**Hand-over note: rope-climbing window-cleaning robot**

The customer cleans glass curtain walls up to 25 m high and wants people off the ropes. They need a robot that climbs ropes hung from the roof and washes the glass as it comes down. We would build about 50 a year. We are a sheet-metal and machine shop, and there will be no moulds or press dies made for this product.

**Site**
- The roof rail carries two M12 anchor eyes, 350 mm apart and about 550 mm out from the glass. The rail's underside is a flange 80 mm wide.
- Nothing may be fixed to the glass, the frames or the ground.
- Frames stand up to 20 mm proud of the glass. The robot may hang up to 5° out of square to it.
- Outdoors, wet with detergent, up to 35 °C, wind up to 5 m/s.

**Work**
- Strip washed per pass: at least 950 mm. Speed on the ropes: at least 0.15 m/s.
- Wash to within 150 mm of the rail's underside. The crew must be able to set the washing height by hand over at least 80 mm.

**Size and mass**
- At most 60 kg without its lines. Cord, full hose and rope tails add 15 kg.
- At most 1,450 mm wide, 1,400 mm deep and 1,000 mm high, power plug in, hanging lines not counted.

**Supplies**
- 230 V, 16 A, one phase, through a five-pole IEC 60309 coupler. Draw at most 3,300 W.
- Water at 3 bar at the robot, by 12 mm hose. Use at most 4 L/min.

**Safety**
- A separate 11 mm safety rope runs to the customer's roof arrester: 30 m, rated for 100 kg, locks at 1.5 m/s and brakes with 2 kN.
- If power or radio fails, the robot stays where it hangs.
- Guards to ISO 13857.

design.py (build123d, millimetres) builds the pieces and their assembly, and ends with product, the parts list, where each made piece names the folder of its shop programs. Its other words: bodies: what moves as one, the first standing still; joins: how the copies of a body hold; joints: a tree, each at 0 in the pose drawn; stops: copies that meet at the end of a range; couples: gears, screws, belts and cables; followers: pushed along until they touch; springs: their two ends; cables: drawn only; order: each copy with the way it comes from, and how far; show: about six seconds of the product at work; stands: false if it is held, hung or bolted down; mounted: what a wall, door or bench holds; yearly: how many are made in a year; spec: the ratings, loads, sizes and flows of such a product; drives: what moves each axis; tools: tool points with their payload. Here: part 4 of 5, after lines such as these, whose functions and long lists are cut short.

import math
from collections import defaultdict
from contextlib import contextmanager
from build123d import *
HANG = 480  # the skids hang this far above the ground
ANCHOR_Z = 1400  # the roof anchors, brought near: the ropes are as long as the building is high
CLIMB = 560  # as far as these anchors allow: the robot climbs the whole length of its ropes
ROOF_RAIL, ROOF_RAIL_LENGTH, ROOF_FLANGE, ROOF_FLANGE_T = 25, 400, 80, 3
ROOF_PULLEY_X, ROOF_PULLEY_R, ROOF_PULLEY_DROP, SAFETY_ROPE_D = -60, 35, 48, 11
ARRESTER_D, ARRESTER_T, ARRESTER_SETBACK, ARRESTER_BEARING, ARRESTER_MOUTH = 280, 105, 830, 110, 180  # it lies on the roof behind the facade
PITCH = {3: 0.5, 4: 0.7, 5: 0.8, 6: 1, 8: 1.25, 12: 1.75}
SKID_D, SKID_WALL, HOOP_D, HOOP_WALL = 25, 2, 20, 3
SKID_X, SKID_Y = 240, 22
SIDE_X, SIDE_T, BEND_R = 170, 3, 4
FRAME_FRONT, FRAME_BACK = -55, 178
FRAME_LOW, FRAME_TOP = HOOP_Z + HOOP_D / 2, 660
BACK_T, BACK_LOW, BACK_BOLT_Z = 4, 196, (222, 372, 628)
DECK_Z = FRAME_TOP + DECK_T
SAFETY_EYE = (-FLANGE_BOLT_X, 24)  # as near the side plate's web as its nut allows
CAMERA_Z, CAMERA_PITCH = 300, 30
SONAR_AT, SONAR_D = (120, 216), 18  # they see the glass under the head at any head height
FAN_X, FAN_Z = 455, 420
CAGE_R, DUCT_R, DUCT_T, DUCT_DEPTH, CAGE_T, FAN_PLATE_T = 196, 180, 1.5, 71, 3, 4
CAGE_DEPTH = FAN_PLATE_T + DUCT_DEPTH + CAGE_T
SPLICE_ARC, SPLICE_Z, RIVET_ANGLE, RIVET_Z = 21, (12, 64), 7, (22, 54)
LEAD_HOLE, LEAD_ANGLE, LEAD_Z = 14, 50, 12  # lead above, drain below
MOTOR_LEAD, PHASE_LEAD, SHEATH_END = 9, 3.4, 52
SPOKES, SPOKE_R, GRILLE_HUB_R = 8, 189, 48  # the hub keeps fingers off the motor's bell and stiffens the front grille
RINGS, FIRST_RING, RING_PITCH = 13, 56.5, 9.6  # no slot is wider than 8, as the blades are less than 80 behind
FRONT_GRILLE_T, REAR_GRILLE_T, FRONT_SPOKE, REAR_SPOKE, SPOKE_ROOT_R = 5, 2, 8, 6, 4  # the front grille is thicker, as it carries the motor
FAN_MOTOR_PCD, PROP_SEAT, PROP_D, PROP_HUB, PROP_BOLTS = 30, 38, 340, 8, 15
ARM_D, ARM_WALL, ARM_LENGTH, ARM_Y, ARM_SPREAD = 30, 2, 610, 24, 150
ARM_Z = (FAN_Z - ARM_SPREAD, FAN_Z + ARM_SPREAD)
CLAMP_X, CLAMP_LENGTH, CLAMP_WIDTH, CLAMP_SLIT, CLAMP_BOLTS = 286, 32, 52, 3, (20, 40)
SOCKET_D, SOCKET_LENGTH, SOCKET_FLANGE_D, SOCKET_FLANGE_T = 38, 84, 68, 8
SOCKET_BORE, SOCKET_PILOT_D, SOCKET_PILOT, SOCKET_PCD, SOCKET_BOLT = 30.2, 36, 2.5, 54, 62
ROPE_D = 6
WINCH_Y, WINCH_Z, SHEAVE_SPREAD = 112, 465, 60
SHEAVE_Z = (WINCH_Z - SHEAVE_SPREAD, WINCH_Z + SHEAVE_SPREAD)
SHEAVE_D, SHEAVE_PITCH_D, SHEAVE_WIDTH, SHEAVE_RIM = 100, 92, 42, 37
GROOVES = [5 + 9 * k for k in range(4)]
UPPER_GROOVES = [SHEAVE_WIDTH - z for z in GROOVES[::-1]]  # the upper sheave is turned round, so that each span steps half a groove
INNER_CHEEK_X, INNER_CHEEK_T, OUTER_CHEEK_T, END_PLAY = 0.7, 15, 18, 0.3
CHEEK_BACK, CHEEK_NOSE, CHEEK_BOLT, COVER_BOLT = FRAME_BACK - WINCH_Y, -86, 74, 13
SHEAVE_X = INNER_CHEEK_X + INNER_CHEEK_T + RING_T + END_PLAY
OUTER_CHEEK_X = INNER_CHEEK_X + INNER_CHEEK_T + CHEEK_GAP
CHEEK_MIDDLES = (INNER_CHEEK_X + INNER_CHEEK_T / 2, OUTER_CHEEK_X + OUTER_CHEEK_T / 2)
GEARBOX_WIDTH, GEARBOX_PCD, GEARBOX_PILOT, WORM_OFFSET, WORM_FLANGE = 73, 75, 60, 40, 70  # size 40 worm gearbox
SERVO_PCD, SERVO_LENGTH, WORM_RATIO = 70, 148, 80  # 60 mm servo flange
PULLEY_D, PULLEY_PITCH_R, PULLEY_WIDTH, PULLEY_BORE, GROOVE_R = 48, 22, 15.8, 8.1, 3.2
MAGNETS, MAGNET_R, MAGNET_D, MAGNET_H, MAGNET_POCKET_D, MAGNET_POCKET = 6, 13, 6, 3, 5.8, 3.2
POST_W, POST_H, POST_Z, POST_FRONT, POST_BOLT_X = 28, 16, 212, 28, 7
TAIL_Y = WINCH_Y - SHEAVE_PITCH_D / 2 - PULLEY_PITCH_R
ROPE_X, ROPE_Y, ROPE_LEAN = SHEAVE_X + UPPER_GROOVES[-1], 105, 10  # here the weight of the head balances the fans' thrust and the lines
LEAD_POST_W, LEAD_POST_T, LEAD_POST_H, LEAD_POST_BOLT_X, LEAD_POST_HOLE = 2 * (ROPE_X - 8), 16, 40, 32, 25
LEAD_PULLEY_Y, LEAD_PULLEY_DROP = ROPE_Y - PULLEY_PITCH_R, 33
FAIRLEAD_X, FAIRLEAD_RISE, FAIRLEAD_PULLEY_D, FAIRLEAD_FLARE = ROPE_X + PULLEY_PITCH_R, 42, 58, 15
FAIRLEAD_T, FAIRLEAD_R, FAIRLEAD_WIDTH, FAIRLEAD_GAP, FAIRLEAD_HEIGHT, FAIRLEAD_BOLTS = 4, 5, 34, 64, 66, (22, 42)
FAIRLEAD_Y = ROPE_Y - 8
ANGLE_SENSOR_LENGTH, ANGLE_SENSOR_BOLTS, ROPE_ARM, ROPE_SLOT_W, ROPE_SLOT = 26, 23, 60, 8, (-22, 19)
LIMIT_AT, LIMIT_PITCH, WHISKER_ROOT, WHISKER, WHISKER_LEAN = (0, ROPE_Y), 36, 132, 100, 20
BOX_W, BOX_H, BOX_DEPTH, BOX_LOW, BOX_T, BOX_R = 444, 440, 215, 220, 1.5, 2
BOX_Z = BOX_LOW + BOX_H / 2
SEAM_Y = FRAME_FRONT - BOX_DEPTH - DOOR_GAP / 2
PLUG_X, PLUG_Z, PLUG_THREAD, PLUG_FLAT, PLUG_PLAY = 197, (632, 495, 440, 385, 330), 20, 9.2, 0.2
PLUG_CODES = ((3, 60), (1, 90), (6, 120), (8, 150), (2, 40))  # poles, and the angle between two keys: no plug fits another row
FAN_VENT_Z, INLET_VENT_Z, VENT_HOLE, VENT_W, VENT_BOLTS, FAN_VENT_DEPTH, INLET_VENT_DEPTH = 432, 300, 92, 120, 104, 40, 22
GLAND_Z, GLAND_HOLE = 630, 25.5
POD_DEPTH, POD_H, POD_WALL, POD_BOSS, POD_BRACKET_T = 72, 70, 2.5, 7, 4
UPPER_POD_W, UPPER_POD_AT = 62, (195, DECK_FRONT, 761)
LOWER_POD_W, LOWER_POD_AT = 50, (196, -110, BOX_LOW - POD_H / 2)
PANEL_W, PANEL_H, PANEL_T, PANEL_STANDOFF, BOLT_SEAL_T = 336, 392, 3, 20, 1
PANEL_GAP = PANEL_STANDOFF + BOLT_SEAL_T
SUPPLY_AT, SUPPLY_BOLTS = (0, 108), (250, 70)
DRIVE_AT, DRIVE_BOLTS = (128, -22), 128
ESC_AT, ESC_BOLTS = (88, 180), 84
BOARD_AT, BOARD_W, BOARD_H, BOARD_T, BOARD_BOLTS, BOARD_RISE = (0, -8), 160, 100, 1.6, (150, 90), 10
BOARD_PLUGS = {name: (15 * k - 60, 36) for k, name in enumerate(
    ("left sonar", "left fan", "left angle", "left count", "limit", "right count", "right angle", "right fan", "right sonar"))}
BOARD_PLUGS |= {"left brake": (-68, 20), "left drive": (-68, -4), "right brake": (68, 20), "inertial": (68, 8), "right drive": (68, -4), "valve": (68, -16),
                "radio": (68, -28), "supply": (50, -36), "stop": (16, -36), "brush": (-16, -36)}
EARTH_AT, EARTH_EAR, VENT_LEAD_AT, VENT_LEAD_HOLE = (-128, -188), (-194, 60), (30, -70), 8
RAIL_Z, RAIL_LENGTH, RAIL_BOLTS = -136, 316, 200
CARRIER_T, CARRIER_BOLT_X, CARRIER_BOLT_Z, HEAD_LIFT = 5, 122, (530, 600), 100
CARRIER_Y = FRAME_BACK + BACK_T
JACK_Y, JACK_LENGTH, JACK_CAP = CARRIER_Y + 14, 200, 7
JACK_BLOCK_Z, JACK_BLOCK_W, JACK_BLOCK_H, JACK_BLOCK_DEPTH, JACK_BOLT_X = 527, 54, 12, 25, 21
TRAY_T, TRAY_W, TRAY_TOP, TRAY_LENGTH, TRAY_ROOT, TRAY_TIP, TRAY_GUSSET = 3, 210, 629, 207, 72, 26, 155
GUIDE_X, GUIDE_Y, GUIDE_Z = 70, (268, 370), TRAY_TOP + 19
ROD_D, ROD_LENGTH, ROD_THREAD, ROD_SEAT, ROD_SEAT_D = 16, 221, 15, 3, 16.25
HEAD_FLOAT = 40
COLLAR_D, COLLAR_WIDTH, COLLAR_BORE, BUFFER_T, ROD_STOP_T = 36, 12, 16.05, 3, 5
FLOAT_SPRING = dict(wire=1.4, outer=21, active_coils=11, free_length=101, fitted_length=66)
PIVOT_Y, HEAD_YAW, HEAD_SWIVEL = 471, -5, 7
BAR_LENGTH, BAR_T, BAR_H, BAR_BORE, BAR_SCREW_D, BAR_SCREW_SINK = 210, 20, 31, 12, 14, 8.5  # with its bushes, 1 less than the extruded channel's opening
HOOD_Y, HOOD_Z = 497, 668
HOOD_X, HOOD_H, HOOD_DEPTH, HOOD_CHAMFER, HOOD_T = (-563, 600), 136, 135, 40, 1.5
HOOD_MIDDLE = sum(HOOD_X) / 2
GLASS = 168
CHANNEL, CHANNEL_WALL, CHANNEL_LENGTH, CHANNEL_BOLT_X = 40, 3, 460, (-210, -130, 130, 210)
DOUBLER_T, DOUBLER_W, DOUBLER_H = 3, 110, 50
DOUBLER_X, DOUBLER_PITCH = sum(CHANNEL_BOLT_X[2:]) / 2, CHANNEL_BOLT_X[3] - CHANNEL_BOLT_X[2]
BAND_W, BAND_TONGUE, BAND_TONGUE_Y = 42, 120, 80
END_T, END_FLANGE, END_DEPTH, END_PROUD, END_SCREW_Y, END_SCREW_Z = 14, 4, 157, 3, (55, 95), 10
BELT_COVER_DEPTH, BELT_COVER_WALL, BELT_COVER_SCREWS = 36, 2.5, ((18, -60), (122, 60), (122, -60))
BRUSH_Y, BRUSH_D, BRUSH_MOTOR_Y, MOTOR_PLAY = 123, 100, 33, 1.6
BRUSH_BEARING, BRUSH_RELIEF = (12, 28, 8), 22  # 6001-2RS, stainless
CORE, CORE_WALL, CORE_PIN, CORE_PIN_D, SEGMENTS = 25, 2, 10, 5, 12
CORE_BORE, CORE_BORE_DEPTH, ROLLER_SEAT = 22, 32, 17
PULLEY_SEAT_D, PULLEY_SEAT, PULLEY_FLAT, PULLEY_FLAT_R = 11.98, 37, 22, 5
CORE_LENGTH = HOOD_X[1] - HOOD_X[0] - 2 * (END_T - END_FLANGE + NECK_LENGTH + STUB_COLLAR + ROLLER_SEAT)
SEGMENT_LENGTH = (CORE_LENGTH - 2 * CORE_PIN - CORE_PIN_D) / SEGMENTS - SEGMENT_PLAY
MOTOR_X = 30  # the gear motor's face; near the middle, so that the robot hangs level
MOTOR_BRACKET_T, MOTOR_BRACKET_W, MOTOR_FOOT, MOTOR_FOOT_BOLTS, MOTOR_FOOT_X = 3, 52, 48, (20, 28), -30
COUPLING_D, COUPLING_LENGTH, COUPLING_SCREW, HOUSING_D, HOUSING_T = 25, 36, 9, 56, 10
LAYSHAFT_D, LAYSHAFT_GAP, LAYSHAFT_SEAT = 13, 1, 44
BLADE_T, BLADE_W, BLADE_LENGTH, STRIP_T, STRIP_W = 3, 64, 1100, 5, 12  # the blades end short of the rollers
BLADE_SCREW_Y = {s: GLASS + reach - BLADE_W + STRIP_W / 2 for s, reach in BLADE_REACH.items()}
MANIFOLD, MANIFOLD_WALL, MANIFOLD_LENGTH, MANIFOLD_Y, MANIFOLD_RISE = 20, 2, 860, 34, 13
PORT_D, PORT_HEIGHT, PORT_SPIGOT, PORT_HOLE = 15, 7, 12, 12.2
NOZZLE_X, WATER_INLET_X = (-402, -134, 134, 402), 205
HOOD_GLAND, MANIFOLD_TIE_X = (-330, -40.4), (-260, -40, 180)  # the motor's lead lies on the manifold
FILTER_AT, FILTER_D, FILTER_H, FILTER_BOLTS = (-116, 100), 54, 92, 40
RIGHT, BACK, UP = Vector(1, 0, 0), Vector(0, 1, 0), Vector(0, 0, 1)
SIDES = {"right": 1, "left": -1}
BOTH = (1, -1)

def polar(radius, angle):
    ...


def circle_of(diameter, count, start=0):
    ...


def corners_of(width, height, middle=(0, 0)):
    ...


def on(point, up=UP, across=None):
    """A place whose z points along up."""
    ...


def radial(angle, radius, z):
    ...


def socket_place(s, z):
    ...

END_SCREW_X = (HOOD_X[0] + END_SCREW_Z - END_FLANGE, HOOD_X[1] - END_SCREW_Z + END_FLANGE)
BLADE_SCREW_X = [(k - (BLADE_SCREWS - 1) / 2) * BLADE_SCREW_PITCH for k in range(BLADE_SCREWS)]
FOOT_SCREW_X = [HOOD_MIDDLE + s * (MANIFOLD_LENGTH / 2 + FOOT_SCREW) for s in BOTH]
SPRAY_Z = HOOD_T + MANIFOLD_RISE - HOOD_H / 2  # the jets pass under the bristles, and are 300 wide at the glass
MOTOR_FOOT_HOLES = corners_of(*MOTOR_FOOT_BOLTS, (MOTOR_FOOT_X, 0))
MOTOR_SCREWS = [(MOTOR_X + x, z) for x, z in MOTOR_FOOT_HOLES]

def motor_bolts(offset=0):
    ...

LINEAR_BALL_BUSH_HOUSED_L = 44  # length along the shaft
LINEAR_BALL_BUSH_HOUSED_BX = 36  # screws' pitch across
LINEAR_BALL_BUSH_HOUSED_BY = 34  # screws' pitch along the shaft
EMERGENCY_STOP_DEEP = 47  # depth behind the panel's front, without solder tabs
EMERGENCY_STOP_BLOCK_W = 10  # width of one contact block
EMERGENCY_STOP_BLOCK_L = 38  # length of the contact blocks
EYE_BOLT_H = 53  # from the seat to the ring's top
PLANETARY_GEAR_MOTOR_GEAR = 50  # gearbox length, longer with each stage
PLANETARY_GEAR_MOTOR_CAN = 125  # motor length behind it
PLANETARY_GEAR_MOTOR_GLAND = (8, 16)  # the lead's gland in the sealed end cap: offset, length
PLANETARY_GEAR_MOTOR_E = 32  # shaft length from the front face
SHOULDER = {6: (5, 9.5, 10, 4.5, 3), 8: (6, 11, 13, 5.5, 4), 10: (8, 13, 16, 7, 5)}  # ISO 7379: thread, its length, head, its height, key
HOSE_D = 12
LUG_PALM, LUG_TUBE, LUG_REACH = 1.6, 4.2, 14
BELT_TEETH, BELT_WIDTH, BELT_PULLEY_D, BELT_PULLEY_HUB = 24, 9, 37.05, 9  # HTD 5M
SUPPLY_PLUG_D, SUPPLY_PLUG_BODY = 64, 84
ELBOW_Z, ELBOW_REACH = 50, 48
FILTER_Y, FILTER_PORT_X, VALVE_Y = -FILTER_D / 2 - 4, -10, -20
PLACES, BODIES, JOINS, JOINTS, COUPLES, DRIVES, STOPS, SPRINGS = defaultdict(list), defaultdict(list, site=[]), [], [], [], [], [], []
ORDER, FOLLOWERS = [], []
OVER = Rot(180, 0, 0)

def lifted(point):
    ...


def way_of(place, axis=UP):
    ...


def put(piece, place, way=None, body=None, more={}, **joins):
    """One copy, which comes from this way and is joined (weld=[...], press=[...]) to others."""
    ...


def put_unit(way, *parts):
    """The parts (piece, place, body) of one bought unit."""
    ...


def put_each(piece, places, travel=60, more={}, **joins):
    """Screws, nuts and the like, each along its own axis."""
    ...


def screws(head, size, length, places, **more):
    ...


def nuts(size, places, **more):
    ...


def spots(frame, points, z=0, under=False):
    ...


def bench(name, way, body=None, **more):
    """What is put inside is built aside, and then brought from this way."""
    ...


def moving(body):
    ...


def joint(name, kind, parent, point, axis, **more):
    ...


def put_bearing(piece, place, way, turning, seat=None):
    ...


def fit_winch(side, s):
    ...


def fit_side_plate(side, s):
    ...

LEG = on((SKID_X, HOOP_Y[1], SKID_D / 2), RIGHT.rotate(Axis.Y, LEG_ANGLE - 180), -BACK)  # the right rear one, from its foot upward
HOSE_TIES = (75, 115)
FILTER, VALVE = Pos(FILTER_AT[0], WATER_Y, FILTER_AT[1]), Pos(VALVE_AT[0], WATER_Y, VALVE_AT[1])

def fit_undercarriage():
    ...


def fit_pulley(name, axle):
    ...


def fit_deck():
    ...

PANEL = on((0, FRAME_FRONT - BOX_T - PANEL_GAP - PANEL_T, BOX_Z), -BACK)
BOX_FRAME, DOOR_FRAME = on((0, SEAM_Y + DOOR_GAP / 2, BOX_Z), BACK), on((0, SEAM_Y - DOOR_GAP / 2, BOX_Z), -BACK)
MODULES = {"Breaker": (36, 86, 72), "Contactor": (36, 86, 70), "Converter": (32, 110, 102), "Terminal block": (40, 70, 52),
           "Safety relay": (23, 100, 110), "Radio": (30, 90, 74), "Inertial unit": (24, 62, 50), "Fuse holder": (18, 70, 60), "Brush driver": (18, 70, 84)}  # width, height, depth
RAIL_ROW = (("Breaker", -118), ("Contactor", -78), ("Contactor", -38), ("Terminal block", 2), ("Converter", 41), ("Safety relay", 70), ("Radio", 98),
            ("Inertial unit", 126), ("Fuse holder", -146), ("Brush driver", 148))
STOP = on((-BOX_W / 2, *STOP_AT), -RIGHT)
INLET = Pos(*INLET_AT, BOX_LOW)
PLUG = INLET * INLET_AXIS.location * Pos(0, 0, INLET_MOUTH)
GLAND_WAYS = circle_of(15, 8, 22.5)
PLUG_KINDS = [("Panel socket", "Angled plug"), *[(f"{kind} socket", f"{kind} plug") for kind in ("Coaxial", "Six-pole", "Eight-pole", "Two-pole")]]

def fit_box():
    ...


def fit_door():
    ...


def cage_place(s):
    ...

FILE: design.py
def fit_fan(side, s):
    cage, fan = cage_place(s), f"{side} fan"
    duct, rim = cage * Pos(0, 0, FAN_PLATE_T), circle_of(2 * SPOKE_R, SPOKES)
    for k, z in enumerate(ARM_Z):
        put("Arm clamp", on((s * CLAMP_X, ARM_Y, z), RIGHT * BOTH[k], UP * -BOTH[k]), RIGHT * s, clamp=[f"Arm tube-{k + 1}"])
    with bench(f"{side} cage", -BACK):
        halves = [put("Outer duct", duct), put("Inner duct", duct * Rot(0, 0, 180), RIGHT * -s)]
        put("Fan plate", cage, -BACK, weld=halves)  # TIG stitches between the spokes
        put("Cage ring", duct * Pos(0, 0, DUCT_DEPTH), BACK, weld=halves)
        for turn in (90, -90):
            put("Duct splice", duct * Rot(0, 0, turn), way_of(duct * Rot(0, 0, turn), RIGHT))
            put_each("Rivet 4x3", [duct * radial(turn + a * RIVET_ANGLE, DUCT_R + 2 * DUCT_T, z).location for a in BOTH for z in RIVET_Z])
        put_each("Grommet", [duct * radial(180 + a * LEAD_ANGLE, DUCT_R + DUCT_T, LEAD_Z).location for a in BOTH], 20, snap=halves[1:])  # the drain's keeps fingers out
        with bench(f"{side} thruster", -BACK):
            guard = put("Front grille", cage * Pos(0, 0, -FRONT_GRILLE_T))
            motor = put_unit(BACK, ("Fan stator", cage), ("Fan bell", cage * Rot(0, 0, 22), fan))
            screws("Button", 4, 10, spots(cage, circle_of(FAN_MOTOR_PCD, 4), -FRONT_GRILLE_T, under=True))
            with moving(fan):
                hub = cage * Rot(0, 0, 22) * Pos(0, 0, PROP_SEAT)
                put(f"{side.title()} propeller", hub, BACK)
                screws("Cap", 3, 14, spots(hub, circle_of(PROP_BOLTS, 2), PROP_HUB))
        screws("Button", 4, 10, spots(cage, rim, -FRONT_GRILLE_T, under=True))
        for radius in (FIRST_RING + k * RING_PITCH for k in (0.5, 5.5)):  # they keep the motor's lead out of the propeller
            put("Lead tie", cage * radial(180 + s * 45, radius, 0).location, more={"in_place": "tied"}, tie=[guard])
        put("Rear grille", cage * Pos(0, 0, CAGE_DEPTH), BACK)
        screws("Button", 3, 5, spots(cage, rim, CAGE_DEPTH + REAR_GRILLE_T))
    screws("Button", 5, 40, spots(cage, [p for a in BOTH for p in corners_of(*CLAMP_BOLTS, (CLAMP_X - FAN_X, a * ARM_SPREAD))], under=True))
    joint(fan, "hinge", "robot", (s * FAN_X, 15, FAN_Z), BACK)
    DRIVES.append({"joint": fan, "by": motor, "rated": 0.8, "peak": 1.4, "speed": 48000})


HEAD = Pos(0, PIVOT_Y, HOOD_Z) * Rot(0, 0, HEAD_YAW) * Pos(0, HOOD_Y - PIVOT_Y, 0)
ALONG, TO_GLASS = way_of(HEAD, RIGHT), way_of(HEAD, BACK)
DRIVE_END, IDLE_END = HEAD * on((HOOD_X[0] - END_FLANGE, 0, 0), RIGHT), HEAD * on((HOOD_X[1] + END_FLANGE, 0, 0), -RIGHT)
BRUSH_MOTOR = HEAD * on((MOTOR_X, BRUSH_MOTOR_Y, 0), -RIGHT)
SPRAY_BAR = HEAD * Pos(HOOD_MIDDLE, MANIFOLD_Y, SPRAY_Z)
WATER_INLET = SPRAY_BAR * Pos(WATER_INLET_X, 0, -MANIFOLD / 2 - PORT_HEIGHT) * OVER
NOZZLES = [SPRAY_BAR * on((x, MANIFOLD / 2 + PORT_HEIGHT, 0), BACK) for x in NOZZLE_X]


def fit_carrier():
    bar_face = PIVOT_Y - BAR_T / 2
    rod_end, collar_y = bar_face + ROD_SEAT - ROD_LENGTH, GUIDE_Y[0] + LINEAR_BALL_BUSH_HOUSED_L / 2 + HEAD_FLOAT + BUFFER_T
    with bench("carrier", BACK, "head height"):
        plate = put("Carrier plate", on((0, CARRIER_Y + CARRIER_T, 0), -BACK))
        tray = put("Carrier tray", Pos(0, CARRIER_Y + CARRIER_T, TRAY_TOP), BACK, weld=[plate])  # TIG fillet along the top and 80 down the gussets, whose toes only bear
        for s in BOTH:
            axis = lambda y: on((s * GUIDE_X, y, GUIDE_Z), BACK, UP)
            for y in GUIDE_Y:
                put("Ball bush", Pos(s * GUIDE_X, y, TRAY_TOP), UP)
                screws("Cap", 5, 12, spots(Pos(s * GUIDE_X, y, TRAY_TOP), corners_of(LINEAR_BALL_BUSH_HOUSED_BX, LINEAR_BALL_BUSH_HOUSED_BY), -TRAY_T, under=True))
            with moving("head float"):
                with bench(f"stop {s:+}", UP):
                    collar = put("Stop collar", axis(collar_y))
                    put("Stop buffer", axis(collar_y - BUFFER_T), -BACK, glue=[collar])
                put("Guide rod", axis(rod_end), BACK)
                with bench(f"end stop {s:+}", -BACK, path=[[0, -10, 0], [0, 0, 60]]):  # it keeps the head from ever sliding off
                    put("Stop buffer", axis(rod_end), BACK, glue=[put("Rod stop", axis(rod_end - ROD_STOP_T))])
                screws("Cap", 8, 16, [axis(rod_end - ROD_STOP_T) * OVER])
                put_each("Set screw", [Pos(s * GUIDE_X, collar_y + COLLAR_WIDTH / 2, GUIDE_Z + ROD_D / 2 + 6)])
            put("Washer M16", axis(GUIDE_Y[1] + LINEAR_BALL_BUSH_HOUSED_L / 2), BACK)  # it seats the spring on the block, clear of the bush's seal
            seat = axis(bar_face - FLOAT_SPRING["fitted_length"])
            SPRINGS.append({"copy": put("Float spring", seat, BACK), "from": ["head height", lifted(seat.position)], "to": ["head float", lifted(axis(bar_face).position)]})
        with moving("head float"):
            bar = on((0, bar_face, GUIDE_Z), BACK)
            crossbar = put("Crossbar", bar, BACK)
            screws("Cap", 8, 20, spots(bar, circle_of(2 * GUIDE_X, 2), BAR_T - BAR_SCREW_SINK))
            put_each("Pivot bush", [on((0, PIVOT_Y, GUIDE_Z + s * BAR_H / 2), UP * s) for s in BOTH], press=[crossbar])
    clamps = [on((s * CARRIER_BOLT_X, CARRIER_Y + CARRIER_T, z), BACK) for s in BOTH for z in CARRIER_BOLT_Z]
    washers = put_each("Washer M6", clamps)
    screws("Cap", 6, 16, [place * Pos(0, 0, 1.6) for place in clamps])
    nut, tip = Pos(0, CARRIER_Y, JACK_BLOCK_Z), Pos(0, JACK_Y, TRAY_TOP - TRAY_T)
    with bench("jack", BACK, path=[[0, 0, -40], [0, TRAY_LENGTH + 30, 0]]):
        put("Jack block", nut)
        with moving("jack screw"):
            put_each(f"Hexagon bolt M8x{JACK_LENGTH}", [tip * OVER * Pos(0, 0, JACK_CAP + JACK_LENGTH)], JACK_LENGTH)
            dome, = put_each("Dome nut M8", [tip * Pos(0, 0, -16)])  # it also keeps the screw from dropping out
    screws("Cap", 4, 35, [nut * on((s * JACK_BOLT_X, JACK_BLOCK_DEPTH, 0), BACK) for s in BOTH])
    joint("head height", "slide", "robot", (0, CARRIER_Y, CARRIER_BOLT_Z[1]), UP, range=[0, HEAD_LIFT], holds_by=[washers[0], plate])
    joint("jack screw", "screw", "robot", (0, JACK_Y, JACK_BLOCK_Z), UP, pitch=PITCH[8], range=[0, 360 * HEAD_LIFT / PITCH[8]])
    FOLLOWERS.append({"joint": "head height", "between": [tray, dome], "toward": -1})
    joint("head float", "slide", "head height", (GUIDE_X, GUIDE_Y[1], GUIDE_Z), -BACK, range=[0, HEAD_FLOAT])
    STOPS.extend({"joint": "head float", "at": end, "between": [f"Stop buffer-{k}", "Ball bush-1"]} for k, end in ((2, 0), (1, HEAD_FLOAT)))


def fit_brush():
    core = HEAD * Pos(HOOD_MIDDLE, BRUSH_Y, 0)
    joint("brush", "hinge", "head swivel", core.position, ALONG)
    tube = put("Brush core", core)
    stubs = []
    for piece, side, s in (("Drive stub", "left", -1), ("Idle stub", "right", 1)):
        collar = core * on((s * (CORE_LENGTH / 2 + ROLLER_SEAT), 0, 0), RIGHT * s)
        hub = collar * Pos(0, 0, -ROLLER_SEAT / 2)
        with bench(f"{side} stub", ALONG * s):  # the rollers run loose on the brush's own axis, so that it bites 5 deep however the robot pitches
            stubs.append(put(piece, collar))
            put("Support roller", hub, ALONG * -s, f"{side} roller")
        joint(f"{side} roller", "hinge", "brush", hub.position, ALONG)
    put("Spring pin", core * Pos(CORE_PIN - CORE_LENGTH / 2, 0, -18), UP, press=[stubs[0], tube])  # slotted and 5.4 when free, but drawn solid
    for k in range(SEGMENTS):
        put("Brush segment", core * on(((k - SEGMENTS / 2) * SEGMENT_LENGTH, 0, 0), RIGHT), ALONG)
    put("Spring pin", core * Pos(CORE_LENGTH / 2 - CORE_PIN, 0, -18), UP, press=[stubs[1], tube])
    return stubs


def fit_end_plate(piece, place):
    return put_bearing("Brush bearing", place * Pos(BRUSH_Y, 0, END_T - BRUSH_BEARING[2]), way_of(place), "brush", put(piece, place))


def fit_brush_motor():
    foot, coupling = HEAD * on((MOTOR_X, HOOD_T, 0), BACK), BRUSH_MOTOR * Pos(0, 0, PLANETARY_GEAR_MOTOR_E + LAYSHAFT_GAP / 2)
    with bench("brush drive", TO_GLASS, travel=GLASS):
        bracket = put("Motor bracket", foot)
        put_each("Clinch nut M4", spots(foot, MOTOR_FOOT_HOLES, MOTOR_BRACKET_T), press=[bracket])
        case, _, shaft = put_unit(ALONG, ("Brush gearbox", BRUSH_MOTOR), ("Brush motor", BRUSH_MOTOR), ("Brush motor shaft", BRUSH_MOTOR, "brush motor"))
        screws("Button", 5, 12, spots(BRUSH_MOTOR, motor_bolts(), MOTOR_BRACKET_T))
        with moving("brush motor"):
            put("Coupling", coupling, -ALONG)
            put("Layshaft", coupling * Pos(0, 0, LAYSHAFT_GAP / 2), -ALONG)
            put_each("Set screw", [coupling * on((PULLEY_FLAT_R + 6, 0, s * COUPLING_SCREW), RIGHT) for s in BOTH], 12)
    screws("Button", 4, 10, [HEAD * on((x, -CHANNEL_WALL if z < 0 else 0, z), -BACK) for x, z in MOTOR_SCREWS])
    DRIVES.append({"joint": "brush", "by": [case, shaft], "rated": 3, "peak": 6, "speed": 1200})


def fit_head():
    top, channel = HOOD_H / 2, HEAD * Pos(0, 0, GUIDE_Z - HOOD_Z)
    outside = lambda x, y, s, band=0: HEAD * on((x, y, s * (top + band)), UP * s)
    joint("head swivel", "hinge", "head float", (0, PIVOT_Y, GUIDE_Z), UP, range=[-HEAD_SWIVEL - HEAD_YAW, HEAD_SWIVEL - HEAD_YAW], holds_by="load")
    STOPS.extend({"joint": "head swivel", "at": s * HEAD_SWIVEL - HEAD_YAW, "between": ["Head channel-1", "Crossbar-1"]} for s in BOTH)
    with bench("head", BACK, "head swivel"):
        put("Hood", HEAD)
        put("End band", HEAD, ALONG, more={"travel": BAND_TONGUE + 10})
        for side, s in SIDES.items():
            with bench(f"{side} doubler", TO_GLASS):
                inside = channel * on((s * DOUBLER_X, HOOD_T, 0), BACK)
                doubler = put("Hood doubler", inside)
                put_each("Clinch nut M6", spots(inside, circle_of(DOUBLER_PITCH, 2), DOUBLER_T), press=[doubler])
        put("Head channel", channel, -TO_GLASS)
        screws("Button", 6, 12, [channel * on((x, -CHANNEL_WALL, 0), -BACK) for x in CHANNEL_BOLT_X])
        put_each("Gland M12", [HEAD * on((HOOD_GLAND[0], 0, HOOD_GLAND[1]), -BACK)])
        put_each("Gland nut M12", [HEAD * on((HOOD_GLAND[0], HOOD_T, HOOD_GLAND[1]), BACK)])
        with bench("spray bar", TO_GLASS, path=[[0, 0, PORT_HEIGHT], list(TO_GLASS * GLASS)]):
            manifold = put("Manifold", SPRAY_BAR)
            for s in BOTH:
                put("Manifold foot", SPRAY_BAR * on((s * MANIFOLD_LENGTH / 2, HOOD_T - MANIFOLD_Y, 0), BACK, RIGHT * s), ALONG * s, weld=[manifold])  # TIG, tight
            put_each("Manifold port", [port * Pos(0, 0, -PORT_HEIGHT) for port in (*NOZZLES, WATER_INLET)], weld=[manifold])
            put_each("Nozzle", NOZZLES)  # in thread sealant, their slits level
        screws("Button", 4, 6, [HEAD * on((x, 0, SPRAY_Z), -BACK) for x in FOOT_SCREW_X])
        put_each("Water fitting", [WATER_INLET])
        fit_brush_motor()
        for x in MANIFOLD_TIE_X:
            put("Manifold tie", HEAD * on((x, MANIFOLD_Y, SPRAY_Z + MANIFOLD / 2), RIGHT, UP), more={"in_place": "tied"}, tie=[manifold])
        for s, y in BLADE_SCREW_Y.items():
            put("Squeegee blade", HEAD * Pos(HOOD_MIDDLE, y, s * (top - HOOD_T - BLADE_T / 2)), TO_GLASS)
            put("Blade strip", HEAD * Pos(HOOD_MIDDLE, y, s * (top - HOOD_T - BLADE_T - STRIP_T / 2)), TO_GLASS)
            screws("Button", 4, 10, [outside(HOOD_MIDDLE + x, y, s) for x in (BLADE_SCREW_X if s > 0 else BLADE_SCREW_X[:-1])])
        screws("Button", 4, 12, [outside(HOOD_MIDDLE + BLADE_SCREW_X[-1], BLADE_SCREW_Y[-1], -1, HOOD_T)])
        with bench("drive end", -ALONG):
            drive_ring = fit_end_plate("Drive end plate", DRIVE_END)
            seat = DRIVE_END * Pos(BRUSH_MOTOR_Y, 0, END_FLANGE + HOUSING_T) * OVER
            with bench("layshaft bearing", ALONG):
                put_bearing("Brush bearing", seat * Pos(0, 0, HOUSING_T - BRUSH_BEARING[2]), -ALONG, "brush motor", put("Bearing housing", seat))
            screws("Button", 5, 12, spots(seat, motor_bolts(), HOUSING_T + END_FLANGE))
        screws("Button", 4, 8, [outside(END_SCREW_X[0], y, s) for y in END_SCREW_Y for s in BOTH])
        with bench("roller brush", ALONG, "brush"):
            stubs = fit_brush()
        with bench("idle end", ALONG):
            fit_end_plate("Idle end plate", IDLE_END)
        JOINS.append([stubs[0], drive_ring, "press"])
        screws("Button", 4, 10, [outside(END_SCREW_X[1], y, s, HOOD_T) for y in END_SCREW_Y for s in BOTH])
        pulleys, hub_end = [], END_FLANGE - PLANETARY_GEAR_MOTOR_E
        for body, y in (("brush motor", BRUSH_MOTOR_Y), ("brush", BRUSH_Y)):
            with moving(body):
                hub = DRIVE_END * Pos(y, 0, hub_end)
                pulleys.append(put("Belt pulley", hub, -ALONG))
                put_each("Set screw", [hub * on((11, 0, BELT_PULLEY_HUB / 2), RIGHT)], 12)
        # The endless belt slides on together with both pulleys
        belt = put("Belt", DRIVE_END * Pos((BRUSH_Y + BRUSH_MOTOR_Y) / 2, 0, hub_end + BELT_PULLEY_HUB + 2.5 + BELT_WIDTH / 2), more={"in_place": "wound"})
        put("Belt cover", DRIVE_END, -ALONG)
        screws("Cap", 4, 16, spots(DRIVE_END, BELT_COVER_SCREWS, -6, under=True))
    with moving("head swivel"):
        put("Shoulder screw 10x40", Pos(0, PIVOT_Y, GUIDE_Z - CHANNEL / 2), UP)
        put_each("Washer M8", [on((0, PIVOT_Y, GUIDE_Z - CHANNEL / 2), -UP)])
        nuts(8, [on((0, PIVOT_Y, GUIDE_Z - CHANNEL / 2 - 1.6), -UP)])
    joint("brush motor", "hinge", "head swivel", BRUSH_MOTOR.position, ALONG)
    COUPLES.append({"follows": "brush motor", "drive": "brush", "between": pulleys, "belt": belt})

def fit_robot():
    back = on((0, CARRIER_Y, 0), -BACK)
    plate = put("Back plate", back)
    put_each("Clinch nut M6", spots(back, [(s * CARRIER_BOLT_X, z) for s in BOTH for z in CARRIER_BOLT_Z], BACK_T), press=[plate])
    put_each("Clinch nut M4", spots(back, [(s * JACK_BOLT_X, JACK_BLOCK_Z) for s in BOTH], BACK_T), press=[plate])
    sonars = [(s * SONAR_AT[0], SONAR_AT[1]) for s in BOTH]
    put_each("Sonar", spots(back, sonars, under=True))
    put_each("Sonar nut", spots(back, sonars, BACK_T))
    put("Camera", on((0, CARRIER_Y, CAMERA_Z), BACK), BACK)
    screws("Button", 4, 10, spots(back * Pos(0, CAMERA_Z), circle_of(CAMERA_PITCH, 2), BACK_T))
    put("Tail post", Pos(0, FRAME_BACK, POST_Z), -BACK)
    screws("Cap", 5, 16, spots(back * Pos(0, POST_Z), circle_of(2 * POST_BOLT_X, 2), under=True))
    for side, s in SIDES.items():
        fit_pulley(f"{side} tail pulley", on((s * POST_W / 2, TAIL_Y, POST_Z), RIGHT * s))
        fit_winch(side, s)
        screws("Cap", 6, 16, spots(back, [(s * x, WINCH_Z + a * CHEEK_BOLT) for x in CHEEK_MIDDLES for a in BOTH], under=True))
    for side, s in SIDES.items():
        fit_side_plate(side, s)
    for z, way in zip(ARM_Z, (-1, 1)):
        put("Arm tube", Pos(0, ARM_Y, z), RIGHT)
        screws("Cap", 5, 50, [on((s * (SIDE_X + SOCKET_BOLT), ARM_Y, z + way * SOCKET_D / 2), UP * way) for s in BOTH])
        nuts(5, [on((s * (SIDE_X + SOCKET_BOLT), ARM_Y, z - way * SOCKET_D / 2), UP * -way) for s in BOTH])
    fit_undercarriage()
    fit_deck()
    fit_box()
    fit_door()
    for side, s in SIDES.items():
        for (_, plug), z in zip(PLUG_KINDS, PLUG_Z):
            put(plug, socket_place(s, z), more={"path": [[0, 12, 0], [s * 150, 0, 0]]})
        fit_fan(side, s)
    fit_carrier()
    fit_head()
    for along in HOSE_TIES:  # they take the hose's weight off the filter
        put("Hose tie", LEG * Pos(0, 0, along), more={"in_place": "tied"}, tie=["Hoop-2"])
    # The coupler is pushed in by hand and locked by its bayonet ring
    JOINS.append([put_unit(way_of(PLUG), ("Plug body", PLUG), ("Plug collar", PLUG), ("Plug gland", PLUG))[0], "Mains inlet-1", "press"])


ANCHOR_X = ROPE_X + (ANCHOR_Z - DECK_Z - FAIRLEAD_RISE) * math.tan(math.radians(ROPE_LEAN))
ANCHORS = [Vector(s * ANCHOR_X, ROPE_Y, ANCHOR_Z) for s in BOTH]
ANCHOR_RAIL, RAIL_THREADS = Pos(0, ROPE_Y, ANCHOR_Z + EYE_BOLT_H - 2), [(x, 0) for x in (ANCHOR_X, -ANCHOR_X, ROOF_PULLEY_X)]
ROOF_BLOCK = ANCHOR_RAIL * Pos(ROOF_PULLEY_X, 0) * Rot(0, 0, ARRESTER_BEARING)
ROOF_SHEAVE, ARRESTER = ROOF_BLOCK * on((0, 0, -ROOF_PULLEY_DROP), -BACK), ROOF_BLOCK * Pos(ARRESTER_SETBACK, 0, -ROOF_PULLEY_DROP)
GROUND_PLUG = on((-380, -190, SUPPLY_PLUG_D / 2 - HANG), -RIGHT)  # the far end of the cord

fit_robot()
with moving("site"):
    ROOF = [put("Anchor rail", ANCHOR_RAIL, UP), *put_each("Roof anchor", spots(ANCHOR_RAIL, RAIL_THREADS[:2], under=True)), put("Fall arrester", ARRESTER, UP)]
    put_unit(-UP, ("Roof block", ROOF_BLOCK), ("Roof sheave", ROOF_SHEAVE, "roof pulley"))
    put("Supply plug", GROUND_PLUG, UP)
joint("roof pulley", "hinge", "site", ROOF_SHEAVE.position, way_of(ROOF_SHEAVE))
# The arrester keeps the safety rope short. It locks at 1.5 m/s and brakes with 2 kN, under the eye's 3.3 kN: robot and lines stop in 0.2 m and the rope's stretch.
# The robot hangs in the V of its two working ropes, which share the load: winches that turn alike lift it, and unlike move it sideways.
JOINTS.insert(0, {"name": "climb", "type": "cord", "on": "site", "moves": "robot", "at": lifted(ANCHORS[0]), "axis": [0, 0, -1], "range": [-CLIMB, 0]})
COUPLES.append({"follows": "climb", "drive": "right winch", "ratio": -math.pi * SHEAVE_PITCH_D / 360, "drum": "Sheave-1"})


# ---------------------------------------------------------------- ropes, hoses and cables

CABLES = []
LEAD, GREY_LEAD, PALE, ROPE = "black rubber", "grey plastic", "#d9dcd6 plastic", "#e6e2d4 plastic"


def lay(diameter, finish, *points):
    """A line through points; (body, point, direction) for one that isn't a plain point on the chassis."""
    entries = [p if isinstance(tuple(p)[0], str) else ("robot", p) for p in points]
    CABLES.append({"d": diameter, "finish": finish,
                   "through": [[body, lifted(point), *[[round(v, 4) for v in Vector(w).normalized()] for w in way]] for body, point, *way in entries]})


def bent(diameter, *corners, body="robot"):
    """Straight runs between corners, with bends of 3.5 diameters' radius."""
    corners = [Vector(c) for c in corners]
    ways = [(b - a).normalized() for a, b in zip(corners, corners[1:])]
    points = [(body, corners[0], ways[0])]
    for corner, before, after in zip(corners[1:], ways, ways[1:]):
        setback = 3.5 * diameter * math.tan(math.radians(before.get_angle(after)) / 2) + 0.5
        points += [(body, corner - before * setback, before), (body, corner + after * setback, after)]
    return points + [(body, corners[-1], ways[-1])]


def at(place, *point):
    return (place * Pos(*point)).position


def wrap(x, y, z, radius, angles):
    """Points round a sheave whose axis lies along x."""
    sense = math.copysign(90, angles[-1] - angles[0])
    return [("robot", Vector(x, y, z) + Vector(0, *polar(radius, a)), (0, *polar(1, a + sense))) for a in angles]


def lay_rope(s, anchor):
    """From the roof over the fairlead and the lead pulley, three times round both sheaves, under the pinch roller and down."""
    across, rise = polar(PULLEY_PITCH_R, 180 - ROPE_LEAN)
    meets = Vector(s * (FAIRLEAD_X + across), ROPE_Y, DECK_Z + FAIRLEAD_RISE + rise)
    points = [("site", anchor, meets - anchor), ("robot", meets, meets - anchor), ("robot", (s * ROPE_X, ROPE_Y, DECK_Z + FAIRLEAD_RISE - 10), -UP)]
    radius, lead_z = SHEAVE_PITCH_D / 2, FRAME_TOP - LEAD_PULLEY_DROP
    apart = Vector(WINCH_Y - LEAD_PULLEY_Y, lead_z - SHEAVE_Z[1])
    slant = math.degrees(math.asin((radius + PULLEY_PITCH_R) / apart.length) - math.atan2(apart.X, apart.Y))
    lower, upper = ([s * (SHEAVE_X + x) for x in grooves[::-1]] for grooves in (GROOVES, UPPER_GROOVES))
    points += wrap(upper[0], LEAD_PULLEY_Y, lead_z, PULLEY_PITCH_R, (0, -slant)) + wrap(upper[0], WINCH_Y, SHEAVE_Z[1], radius, (180 - slant, 180))
    for x, following in zip(lower, upper[1:]):
        points += wrap(x, WINCH_Y, SHEAVE_Z[0], radius, range(180, 361, 30)) + wrap(following, WINCH_Y, SHEAVE_Z[1], radius, range(0, 181, 30))
    tail = lambda z, spread=0: (lower[-1] + s * spread, WINCH_Y - radius, z)
    lay(ROPE_D, ROPE, *points, ("robot", tail(SHEAVE_Z[0]), -UP), ("robot", tail(POST_Z), -UP), ("site", tail(ROPE_D - HANG, 12), -UP))


def from_plug(s, k):
    place = socket_place(s, PLUG_Z[k])
    return "robot", at(place, ELBOW_REACH, 0, ELBOW_Z), way_of(place, RIGHT)


def lay_side(s):
    side = lambda *points: [(s * x, y, z) for x, y, z in points]
    cage = lambda radius, angle, y: Vector(s * (FAN_X - polar(radius, angle)[0]), y, FAN_Z + polar(radius, angle)[1])
    inward, lead_y = cage(0, LEAD_ANGLE, 0) - cage(1, LEAD_ANGLE, 0), FAN_PLATE_T + LEAD_Z
    lay(MOTOR_LEAD, LEAD, from_plug(s, 0), *side((270, 6, 613), (302, 15, 606)), ("robot", cage(DUCT_R + 12, LEAD_ANGLE, lead_y), inward),
        ("robot", cage(DUCT_R - 6, LEAD_ANGLE, lead_y), inward), *bent(MOTOR_LEAD, *[cage(r, 45, MOTOR_LEAD / 2 + 0.1) for r in (118, SHEATH_END)]))
    for k in (-1, 0, 1):  # the three cores pass flat under the bell, 5 clear of it
        lay(PHASE_LEAD, LEAD, cage(SHEATH_END, 45 + 3 * k, MOTOR_LEAD / 2), cage(25, 45 + 9 * k, 2.2))
    x, y, z = UPPER_POD_AT
    y -= POD_DEPTH - 18
    lay(4, LEAD, from_plug(s, 1), *side((250, -22, 440), (262, -65, 452), (277, y, 538), (265, y, 613), (246, y, 680)),
        *bent(4, *side((x + 70, y, z - 24), (x + 70, y, z), (x, y, z), (x, y + 18, z))))
    motor_x, motor_y, flange = OUTER_CHEEK_X + OUTER_CHEEK_T + GEARBOX_WIDTH / 2, WINCH_Y - WORM_OFFSET, SHEAVE_Z[0] - WORM_FLANGE
    lay(MOTOR_LEAD, LEAD, from_plug(s, 2), *side((246, 16, 372), (238, 80, 325), (218, 125, 278)),
        *bent(MOTOR_LEAD, *side((185, 138, flange - 71), (50, 138, flange - 71), (50, motor_y, flange - 71), (motor_x - 42, motor_y, flange - 71))))
    lay(5, LEAD, from_plug(s, 3), *side((241, 16, 320), (226, 75, 282), (206, 118, 238)),
        *bent(5, *side((180, 132, 222), (motor_x, 132, flange - 128), (60, 132, flange - 128), (60, motor_y, flange - 128), (motor_x - 40, motor_y, flange - 128))))


def lay_lines():
    for s, anchor in zip(BOTH, ANCHORS):
        lay_rope(s, anchor)
        lay_side(s)
    over = [("site", at(ROOF_SHEAVE, *polar(ROOF_PULLEY_R, a)), way_of(ROOF_SHEAVE, Vector(polar(1, a + 90)))) for a in (90, 130, 170)]
    lay(SAFETY_ROPE_D, "#d8cfc4 plastic", ("site", at(ARRESTER, 40 - ARRESTER_MOUTH, 0), over[0][2]), *over, ("robot", (*SAFETY_EYE, DECK_Z + EYE_BOLT_H - 2), -UP))
    hank = [(-SKID_X - 2 + polar(wide, a)[0], -185 + a / 24, -38 + polar(70, a)[1]) for a, wide in zip(range(0, 945, 45), [46, 50] * 11)]  # takes the cord's weight
    lay(9, "#2c3233 rubber", *bent(9, at(PLUG, 0, 0, 100), at(PLUG, 0, 0, 204)), (-178, -490, 45), (-176, -480, -100), (-205, -400, -190), (-255, -300, -300),
        (-258, -240, -395), (-225, -205, -405), (-205, -190, -330), (-198, -186, -150), *hank, (-250, -150, -160), (-258, -160, -250),
        ("site", at(GROUND_PLUG, 0, 0, -60) + UP * 20), ("site", GROUND_PLUG.position, -RIGHT), ("site", at(GROUND_PLUG, 0, 0, 30), -RIGHT))
    inlet, outlet = at(FILTER, FILTER_D / 2 - 6, FILTER_Y, FILTER_H / 2 - 4), at(FILTER, FILTER_PORT_X, FILTER_Y, 18 - FILTER_H / 2)
    tied = bent(HOSE_D, *[at(LEG, (HOOP_D + HOSE_D) / 2, 0, along - s * 5) for s, along in zip(BOTH, HOSE_TIES)])
    lay(HOSE_D, PALE, ("site", (322, 114, HOSE_D - HANG)), (282, 114, -79), (260, 98, 24), *tied, (98, 90, 150), (20, 82, 146), *bent(HOSE_D, inlet + RIGHT * 34, inlet))
    valve_in, valve_out = at(VALVE, 0, VALVE_Y, -15), at(VALVE, 9, VALVE_Y, 6)
    lay(8, "#0a7fd6 plastic", *bent(8, outlet, outlet - UP * 40), (-103, 75, -56), (-66, 75, -94), (-36, 75, -60), (-62, 80, 10), *bent(8, valve_in - UP * 30, valve_in))
    bight = [(62, 216, 215), (48, 218, 330), (15, 240, 395), (25, 288, 412), (78, 308, 408)]  # slack for the head's height and swivel
    lay(8, "#aebfd2 plastic", *bent(8, valve_out, valve_out + RIGHT * 30), (10, 92, 116), (60, 160, 140), *bight, (130, 330, 425), (195, 425, 515),
        *bent(8, at(WATER_INLET, 0, 36, 62), at(WATER_INLET, 0, 0, 54), at(WATER_INLET, 0, 0, 3), body="head swivel"))
    lay(5, LEAD, from_plug(1, 4), (240, -14, 262), (215, -10, 190), (150, 0, 158), (20, 5, 130), *bent(5, at(VALVE, 30, -90, 0), at(VALVE, 0, -90, 0), at(VALVE, 0, -68, 0)))
    (x, z), (offset, length) = HOOD_GLAND, PLANETARY_GEAR_MOTOR_GLAND
    cap = MOTOR_X + PLANETARY_GEAR_MOTOR_GEAR + PLANETARY_GEAR_MOTOR_CAN
    in_hood = [(x, -50, z), *[(u, BRUSH_MOTOR_Y, v) for u, v in ((x, z), (cap + length + 28, z), (cap + length + 28, offset), (cap, offset))]]
    lay(6, LEAD, from_plug(-1, 4), (-243, -10, 262), (-236, 22, 232), (-240, 110, 235), (-205, 185, 330), (-160, 215, 500), (-130, 320, 590), (-215, 400, 615),
        *bent(6, *[at(HEAD, *point) for point in in_hood], body="head swivel"))


def on_board(name):
    return BOARD_AT[0] + BOARD_PLUGS[name][0], BOARD_AT[1] + BOARD_PLUGS[name][1], BOARD_RISE + BOARD_T


def terminal(k, side, row):
    """A terminal of the rail's module k: left or right, lower or upper."""
    (piece, x), (width, height, depth) = RAIL_ROW[k], MODULES[RAIL_ROW[k][0]]
    return x + side * width / 4, RAIL_Z + row * (height + 45) / 4, depth - 24


def wire(diameter, finish, start, end, level, *via, before=()):
    """In the box, in the panel's places: out to a level, up or down, across, and in."""
    if not via and min(abs(start[0] - end[0]), abs(start[1] - end[1])) > 8 * diameter:
        via = [(start[0], end[1])]
    corners = [start, *[(u, v, level) for u, v, *_ in (start, *via, end)], end]
    lay(diameter, finish, *bent(diameter, *before, *[at(PANEL, *c) for c in corners[bool(before):]]))


def lay_box():
    breaker, first, second, block_, converter, relay, radio, inertial, fuse, driver = range(len(RAIL_ROW))
    supply = lambda v: (SUPPLY_AT[0] - 156.5, SUPPLY_AT[1] + v, 24)
    socket = lambda s, k, u=0: (s * PLUG_X + u, PLUG_Z[k] - BOX_Z, 14 - BOX_T - PANEL_GAP - PANEL_T)
    lug = lambda u: (EARTH_AT[0] + u, EARTH_AT[1], LUG_TUBE / 2 + (LUG_PALM if u < 0 else 0))
    for k, (finish, end, *more) in enumerate((("brown plastic", terminal(breaker, -1, -1)), ("blue plastic", terminal(breaker, 1, -1)), ("green plastic", lug(32), lug(9)))):
        pin = at(INLET, 6 * k - 6, 6 - 6 * k, -26)
        lay(3, finish, *bent(3, pin, (pin.X, pin.Y, BOX_Z + end[1]), (end[0], pin.Y, BOX_Z + end[1]), *[at(PANEL, *c) for c in (end, *more)]))
    wire(3, "brown plastic", terminal(breaker, -1, 1), supply(-42), 70)
    wire(3, "blue plastic", terminal(breaker, 1, 1), supply(-32), 70)
    wire(3, "green plastic", lug(-52), supply(-22), 56, (lug(-52)[0], SUPPLY_AT[1] - 22), before=[at(PANEL, *lug(u)) for u in (-9, -52)])
    ear = lambda frame, along, k=0: at(frame, EARTH_EAR[0], EARTH_EAR[1] + along, BOX_T + k * LUG_PALM + LUG_TUBE / 2)
    start, low = [at(PANEL, EARTH_AT[0], EARTH_AT[1] - v, 2 * LUG_PALM + LUG_TUBE / 2) for v in (9, 22)]
    end = ear(BOX_FRAME, 9)
    lay(3, "green plastic", *bent(3, start, low, (low.X, end.Y, low.Z), (end.X, end.Y, low.Z), end))
    lay(3, "green plastic", *bent(3, ear(BOX_FRAME, -9, 1), ear(BOX_FRAME, -16, 1)), (EARTH_EAR[0] + 30, SEAM_Y, BOX_Z),
        *bent(3, ear(DOOR_FRAME, -16), ear(DOOR_FRAME, -9), body="door"))
    wire(8, "red plastic", terminal(first, -1, 1), supply(0), 80)
    wire(8, "red plastic", terminal(first, -1, -1), terminal(second, 1, -1), 88)
    wire(8, "red plastic", terminal(second, 1, 1), terminal(block_, 1, -1), 106)
    wire(8, LEAD, terminal(block_, -1, 1), supply(14), 89)
    for s, finish in ((-1, "brown plastic"), (1, "blue plastic")):
        wire(3, finish, terminal(breaker, s, 1), terminal(fuse, s, 1), 63 + 3 * s)
    wire(5, LEAD, terminal(fuse, -1, -1), terminal(converter, 1, -1), 128)
    (u, v), behind = VENT_LEAD_AT, -PANEL_T - PANEL_GAP / 2
    wire(3, LEAD, (u, v, behind), terminal(converter, -1, 1), 100, before=[at(PANEL, u, FAN_VENT_Z - BOX_Z - VENT_HOLE / 2, behind), at(PANEL, u, v, behind)])
    wire(5, LEAD, terminal(block_, -1, -1), terminal(driver, -1, -1), 136)
    wire(5, LEAD, socket(-1, 4), terminal(driver, 1, 1), 144)
    wire(3, GREY_LEAD, terminal(driver, -1, 1), on_board("brush"), 152)
    wire(4, LEAD, terminal(converter, 1, 1), on_board("supply"), 110)
    wire(3, LEAD, terminal(converter, -1, 1), terminal(relay, -1, 1), 108)
    wire(3, GREY_LEAD, terminal(relay, -1, -1), terminal(second, -1, -1), 113)
    wire(3, GREY_LEAD, terminal(relay, 1, -1), terminal(first, 1, -1), 118)
    wire(3, GREY_LEAD, terminal(relay, 1, 1), on_board("stop"), 106)
    wire(3, GREY_LEAD, terminal(radio, -1, 1), on_board("radio"), 66)
    wire(3, GREY_LEAD, terminal(inertial, -1, 1), on_board("inertial"), 70)
    for s in BOTH:
        contact, (u, v, h) = at(STOP, s * EMERGENCY_STOP_BLOCK_W / 2, EMERGENCY_STOP_BLOCK_L / 2 - 5, 8 - EMERGENCY_STOP_DEEP), terminal(relay, s, 1)
        corners = [(contact.X, 110, 122 + 3 * s), (u, 110, 122 + 3 * s), (u, v, 122 + 3 * s), (u, v, h)]
        lay(3, "yellow plastic", *bent(3, contact, (contact.X, contact.Y, BOX_Z + 110), *[at(PANEL, *c) for c in corners]))
    for side, s in SIDES.items():
        drive = lambda u, row: (s * (DRIVE_AT[0] + u), DRIVE_AT[1] + 40 * row, 44 + 2 * row)
        controller = lambda u, v=0: (s * (ESC_AT[0] + u), ESC_AT[1] + v, 22)
        wire(8, LEAD, terminal(block_, s, 1), drive(-20, 1), 98)
        wire(8, LEAD, terminal(block_, s, 1), controller(-31, 6), 114, (s * 8, 130))
        wire(MOTOR_LEAD, "orange plastic", drive(0, 1), socket(s, 2), 82)
        wire(MOTOR_LEAD, LEAD, controller(31), socket(s, 0), 60)
        wire(4, GREY_LEAD, drive(20, -1), socket(s, 3), 64)
        wire(3, GREY_LEAD, drive(-20, -1), on_board(f"{side} drive"), 58)
        wire(3, GREY_LEAD, on_board(f"{side} fan"), controller(-33, -8), 48)
        wire(3, LEAD, terminal(radio, s, 1), socket(s, 1), 132 + 2 * s)
        wire(3, LEAD, on_board(f"{side} brake"), socket(s, 2, -5 * s), 54)
    wire(3, LEAD, socket(1, 4), on_board("valve"), 76)
    eye, ways = DECK_Z + FAIRLEAD_RISE, [Vector(x, 0, GLAND_Z + z) for x, z in GLAND_WAYS]
    hall = lambda s: [(s * FAIRLEAD_X, FAIRLEAD_Y - 22.5, eye + MAGNET_R), (s * FAIRLEAD_X, 30, eye + MAGNET_R)]
    rear, under = FAIRLEAD_Y + FAIRLEAD_GAP - ANGLE_SENSOR_LENGTH / 2, FRAME_TOP - LEAD_POST_H - 8
    angle = lambda s: [(s * (FAIRLEAD_X - 15), rear, eye), (s * 30, rear, eye), (s * 30, rear, under), (s * 20, 50, under)]
    sonar = lambda s: [(s * SONAR_AT[0], y, SONAR_AT[1]) for y in (CARRIER_Y - 40, 122)] + [(s * x, y, z) for x, y, z in (
        (SONAR_AT[0], 122, 300), (72, 122, 300), (72, 0, 300), (72, 0, 600))]
    limit, camera = [(0, y, DECK_Z + 22) for y in (LIMIT_AT[1] - 11, 30)], [(0, y, CAMERA_Z) for y in (CARRIER_Y, 0)]
    leads = (("right count", hall(1)), ("limit", limit), ("left count", hall(-1)), ("left angle", angle(-1)), ("left sonar", sonar(-1)),
             ("camera", camera), ("right sonar", sonar(1)), ("right angle", angle(1)))
    for way, (name, outside) in zip(ways, leads):
        end, level = (terminal(radio, 1, 1), 126) if name == "camera" else (on_board(name), 54 + way.Z - GLAND_Z)
        wire(4, GREY_LEAD, (way.X, way.Z - BOX_Z, 0), end, level, (end[0], 100), before=[*outside, way])
    x, y, z = LOWER_POD_AT
    y, (u, v, h) = y - POD_DEPTH + 14, terminal(radio, 1, -1)
    lay(4, LEAD, *bent(4, (x, y + 22, z), (x, y, z), (x, y, BOX_Z + v), (u, y, BOX_Z + v), at(PANEL, u, v, h)))


lay_lines()
lay_box()


# ---------------------------------------------------------------- pieces

BLUE, BLACK, GREY = "#12b4e6 paint", "#17191d paint", "#4c5058 paint"
ANODISED = "black anodised"
SHEET, BAR, STAINLESS = "aluminium 5052-H32", "aluminium 6061-T6", "stainless steel 303"
MADE = [
    ("aluminium 6061-T4", BLACK, ["Skid", "Hoop"]),
    (BAR, BLACK, ["Hoop sleeve"]),
    (SHEET, ANODISED, ["Right side plate", "Left side plate", "Fairlead", "Pod stand", "Sheave cover", "Carrier plate", "Carrier tray", "End band", "Motor bracket"]),
    (BAR, ANODISED, ["Back plate", "Deck", "Arm tube", "Arm socket", "Arm clamp", "Inner cheek", "Outer cheek", "Tail post", "Lead post", "Tensioner lever",
                                       "Crossbar", "Stop collar", "Jack block", "Drive end plate", "Idle end plate", "Rear grille", "Gearbox spacer", "Rod stop"]),
    (SHEET, GREY, ["Fan plate"]),
    (BAR, "#666b73 paint", ["Front grille"]),
    (SHEET, BLACK, ["Cage ring", "Outer duct", "Inner duct", "Duct splice", "Water plate"]),
    (SHEET, BLUE, ["Box shell", "Box roof", "Box floor", "Seal frame", "Door shell", "Door cap", "Pod hanger", "Inlet doubler"]),
    (SHEET, "#7a7f86 paint", ["Hood"]),
    (SHEET, "aluminium", ["Mounting panel", "Manifold foot"]),
    (BAR, "aluminium", ["Sheave", "Hood doubler", "Blade strip", "Brush core", "Manifold", "Manifold port", "Head channel", "Bearing housing"]),
    ("aluminium 7075-T6", "aluminium", ["Layshaft"]),
    (STAINLESS, "stainless steel", ["Drive shaft", "Upper shaft", "Tie rod", "Drive stub", "Idle stub"]),
    ("stainless steel 304", "stainless steel", ["Spacer ring", "Pinch spring", "Float spring"]),
    ("steel C45", "nickel", ["Sheave gear"]),
    ("phosphor bronze", "bronze", ["Idler pinion"]),
    ("hardened shaft steel", "chrome", ["Guide rod"]),
    ("acetal (POM)", "white plastic", ["Tail pulley", "Fairlead pulley", "Pinch roller", "Keeper roller", "Lever spacer", "Rope bush"]),
    ("PA12", BLUE, ["Upper pod", "Lower pod"]),
    ("PA12", "black plastic", ["Belt cover", "Rope arm", "Gear guard", "Right rope guide", "Left rope guide"]),
    ("rubber EPDM", "black rubber", ["Squeegee blade", "Stop buffer"]),
    ("foam", "black foam", ["Door gasket"]),
    ("FR4", "green", ["Controller board"]),
]


def thread(size, places, z0, z1, male=False, pitch=None, plane=Plane.XY):
    point = lambda x, y, z: [round(v, 3) for v in plane.from_local_coords((x, y, z))]
    return [{"male": male, "d": size, "pitch": pitch or PITCH[size], "from": point(x, y, z0), "to": point(x, y, z1)} for x, y in places]


def bought(name, *parts):
    """A unit as sold, and its parts: (piece, material, finish, grams, threads)."""
    return {piece: {"bought": name, "material": material, "finish": finish, "grams": grams, **({"threads": sum(threads, [])} if threads else {})}
            for piece, material, finish, grams, *threads in parts}


MIDDLE = [(0, 0)]
VENT_THREADS = thread(4, corners_of(VENT_BOLTS, VENT_BOLTS), 0, 9)
STANDARDS = {"Cap screw": "ISO4762", "Button screw": "ISO7380", "Lock nut": "ISO10511", "Nut": "ISO4032", "Washer": "ISO7089", "Rivet": "RIVET", "Clinch nut": "CLINCH",
             "Hexagon bolt": "ISO4017", "Dome nut": "DIN1587"}
PIECES = {name: {"folder": name.lower().replace(" ", "_"), "material": material, "finish": finish} for material, finish, names in MADE for name in names}
PIECES["Jack block"]["threads"] = thread(8, [(0, JACK_Y - CARRIER_Y)], -JACK_BLOCK_H / 2, JACK_BLOCK_H / 2)
for piece in PLACES:
    kind, _, size = piece.rpartition(" ")
    if kind in STANDARDS:
        PIECES[piece] = {"bought": f"{STANDARDS[kind]} {size}", "material": "stainless steel A2", "finish": "stainless steel"}
    if kind == "Shoulder screw":
        diameter, length = map(int, size.split("x"))
        end, end_length = SHOULDER[diameter][:2]
        PIECES |= bought(f"shoulder screw {diameter} x {length}, M{end}, ISO 7379, stainless",
                         (piece, "stainless steel A2", "stainless steel", round(diameter ** 2 * (length + 18) / 160), thread(end, MIDDLE, 0, -end_length, True)))
for (socket, plug), (poles, key) in zip(PLUG_KINDS, PLUG_CODES):
    kind = f"21 series, IP68, keys {key} degrees apart, " + (f"{poles} poles, {30 if poles < 4 else 15 if poles < 7 else 5} A" if poles > 1 else "coaxial")
    PIECES |= bought(f"sealed circular panel socket, {kind}", (socket, "pa6", "black plastic", 14, thread(PLUG_THREAD, MIDDLE, 0, -14, True, 1), thread(21, MIDDLE, 3, 14, True, 1)))
    PIECES |= bought(f"sealed circular angled cable plug, {kind}", (plug, "pa6", "#1c3f94 plastic", 30, thread(21, MIDDLE, 3, 14.5, pitch=1)))
PIECES |= {
    "Set screw": {"bought": "ISO4026 M5x6"},
    "Tapping screw": {"bought": "TAPPING 3.5x13"},
    "Magnet": {"bought": "MAGNET 6x3"},
    **{f"{name} bearing {ring} ring": {"bought": f"BEARING {size}"} for name, size in (("Winch", 6004), ("Brush", 6001)) for ring in ("inner", "outer")},
    **bought("parallel key DIN6885 A 6 x 6 x 50, stainless", ("Key", "stainless steel", "stainless steel", 14)),
    **bought("spring pin ISO 8752 5 x 36, stainless", ("Spring pin", "stainless steel", "stainless steel", 4)),
    **bought("flanged plain bush 10 x 12 x 10, flange 18, plastic", ("Pivot bush", "filled pa6 with solid lubricant", "dark grey plastic", 1)),
    **bought("housed linear ball bush 16, block 50 x 44 x 38.5, 774 N",
             ("Ball bush", "aluminium", "aluminium", 200, thread(5, corners_of(LINEAR_BALL_BUSH_HOUSED_BX, LINEAR_BALL_BUSH_HOUSED_BY), 0, 12))),
    **bought("tube end plug or cap, plug for tube dia. 25 x 1-2.5", ("Tube plug", "polyethylene", "black plastic", 3)),
    **bought("hexagon standoff M6 x 20 + 10, male-female, 10 across flats, stainless",
             ("Panel standoff", "stainless steel", "stainless steel", 14, thread(6, MIDDLE, 0, -10, True), thread(6, MIDDLE, PANEL_STANDOFF, PANEL_STANDOFF - 10))),
    **bought("bonded seal M6, 6.7 x 11 x 1, stainless with a nitrile lip", ("Bolt seal", "stainless steel", "stainless steel", 0.4)),  # ring and lip as one
    **bought("hexagon standoff M3 x 10, male-female, brass", ("Standoff", "brass", "brass", 2, thread(3, MIDDLE, 0, -6, True), thread(3, MIDDLE, 10, 4))),
    **bought("eye bolt DIN580 M12, 340 kg, stainless A2", ("Eye bolt", "stainless steel A2", "stainless steel", 163, thread(12, MIDDLE, -20.5, 0, True))),
    # The anchors belong to the building, and the robot only hangs from them
    "Roof anchor": {"bought": "roof anchor eye M12, EN 795", "material": "stainless steel A2", "finish": "stainless steel", "grams": 163, "prop": True},
    **bought("roof anchor rail 25 x 25 x 400, flange 80 x 3, EN 795, with three threads M12", ("Anchor rail", "aluminium", "aluminium", 830, thread(12, RAIL_THREADS, 0, ROOF_RAIL))),
    **bought("pulley block 70 for 11 mm rope, stud M12, 10 kN",
             ("Roof block", "stainless steel", "stainless steel", 125, thread(12, MIDDLE, 0, 20, True)), ("Roof sheave", "pa6", "black plastic", 80)),
    **bought("self-retracting load arrester, 30 m of 11 mm rope, 100 kg, locks at 1.5 m/s, brakes with 2 kN", ("Fall arrester", "aluminium and steel", GREY, 9000)),
    **bought("worm gearbox size 40, 80:1, self-locking, 34 N m, hollow output 18, with lip seals",
             ("Gearbox housing", "aluminium", BLACK, 1350, thread(5, [(x, y - WORM_OFFSET) for x, y in circle_of(SERVO_PCD, 4, 45)], -WORM_FLANGE, 12 - WORM_FLANGE),
              *[thread(6, circle_of(GEARBOX_PCD, 4, 45), s * GEARBOX_WIDTH / 2, s * (GEARBOX_WIDTH / 2 - 11), plane=Plane.YZ) for s in BOTH]),
             ("Worm wheel", "bronze on cast iron", "bronze", 650), ("Worm", "hardened steel", "steel", 300)),
    **bought("brushless servo motor 60 mm, 48 V 400 W, 3000 rpm, 1.27 N m, IP65, with 24 V spring brake and 17-bit encoder",
             ("Servo stator", "aluminium, iron and copper", BLACK, 900), ("Servo brake", "steel", "blackened steel", 380),
             ("Servo encoder", "pa6", "black plastic", 70), ("Servo rotor", "steel and magnets", "steel", 400)),
    **bought("sealed brushless outrunner motor 5220, 190 KV, 48 V 800 W",
             ("Fan stator", "aluminium, iron and copper", ANODISED, 190, thread(4, circle_of(FAN_MOTOR_PCD, 4), 0, 6)),
             ("Fan bell", "aluminium and steel", ANODISED, 140, thread(3, circle_of(PROP_BOLTS, 2), PROP_SEAT, PROP_SEAT - 7))),
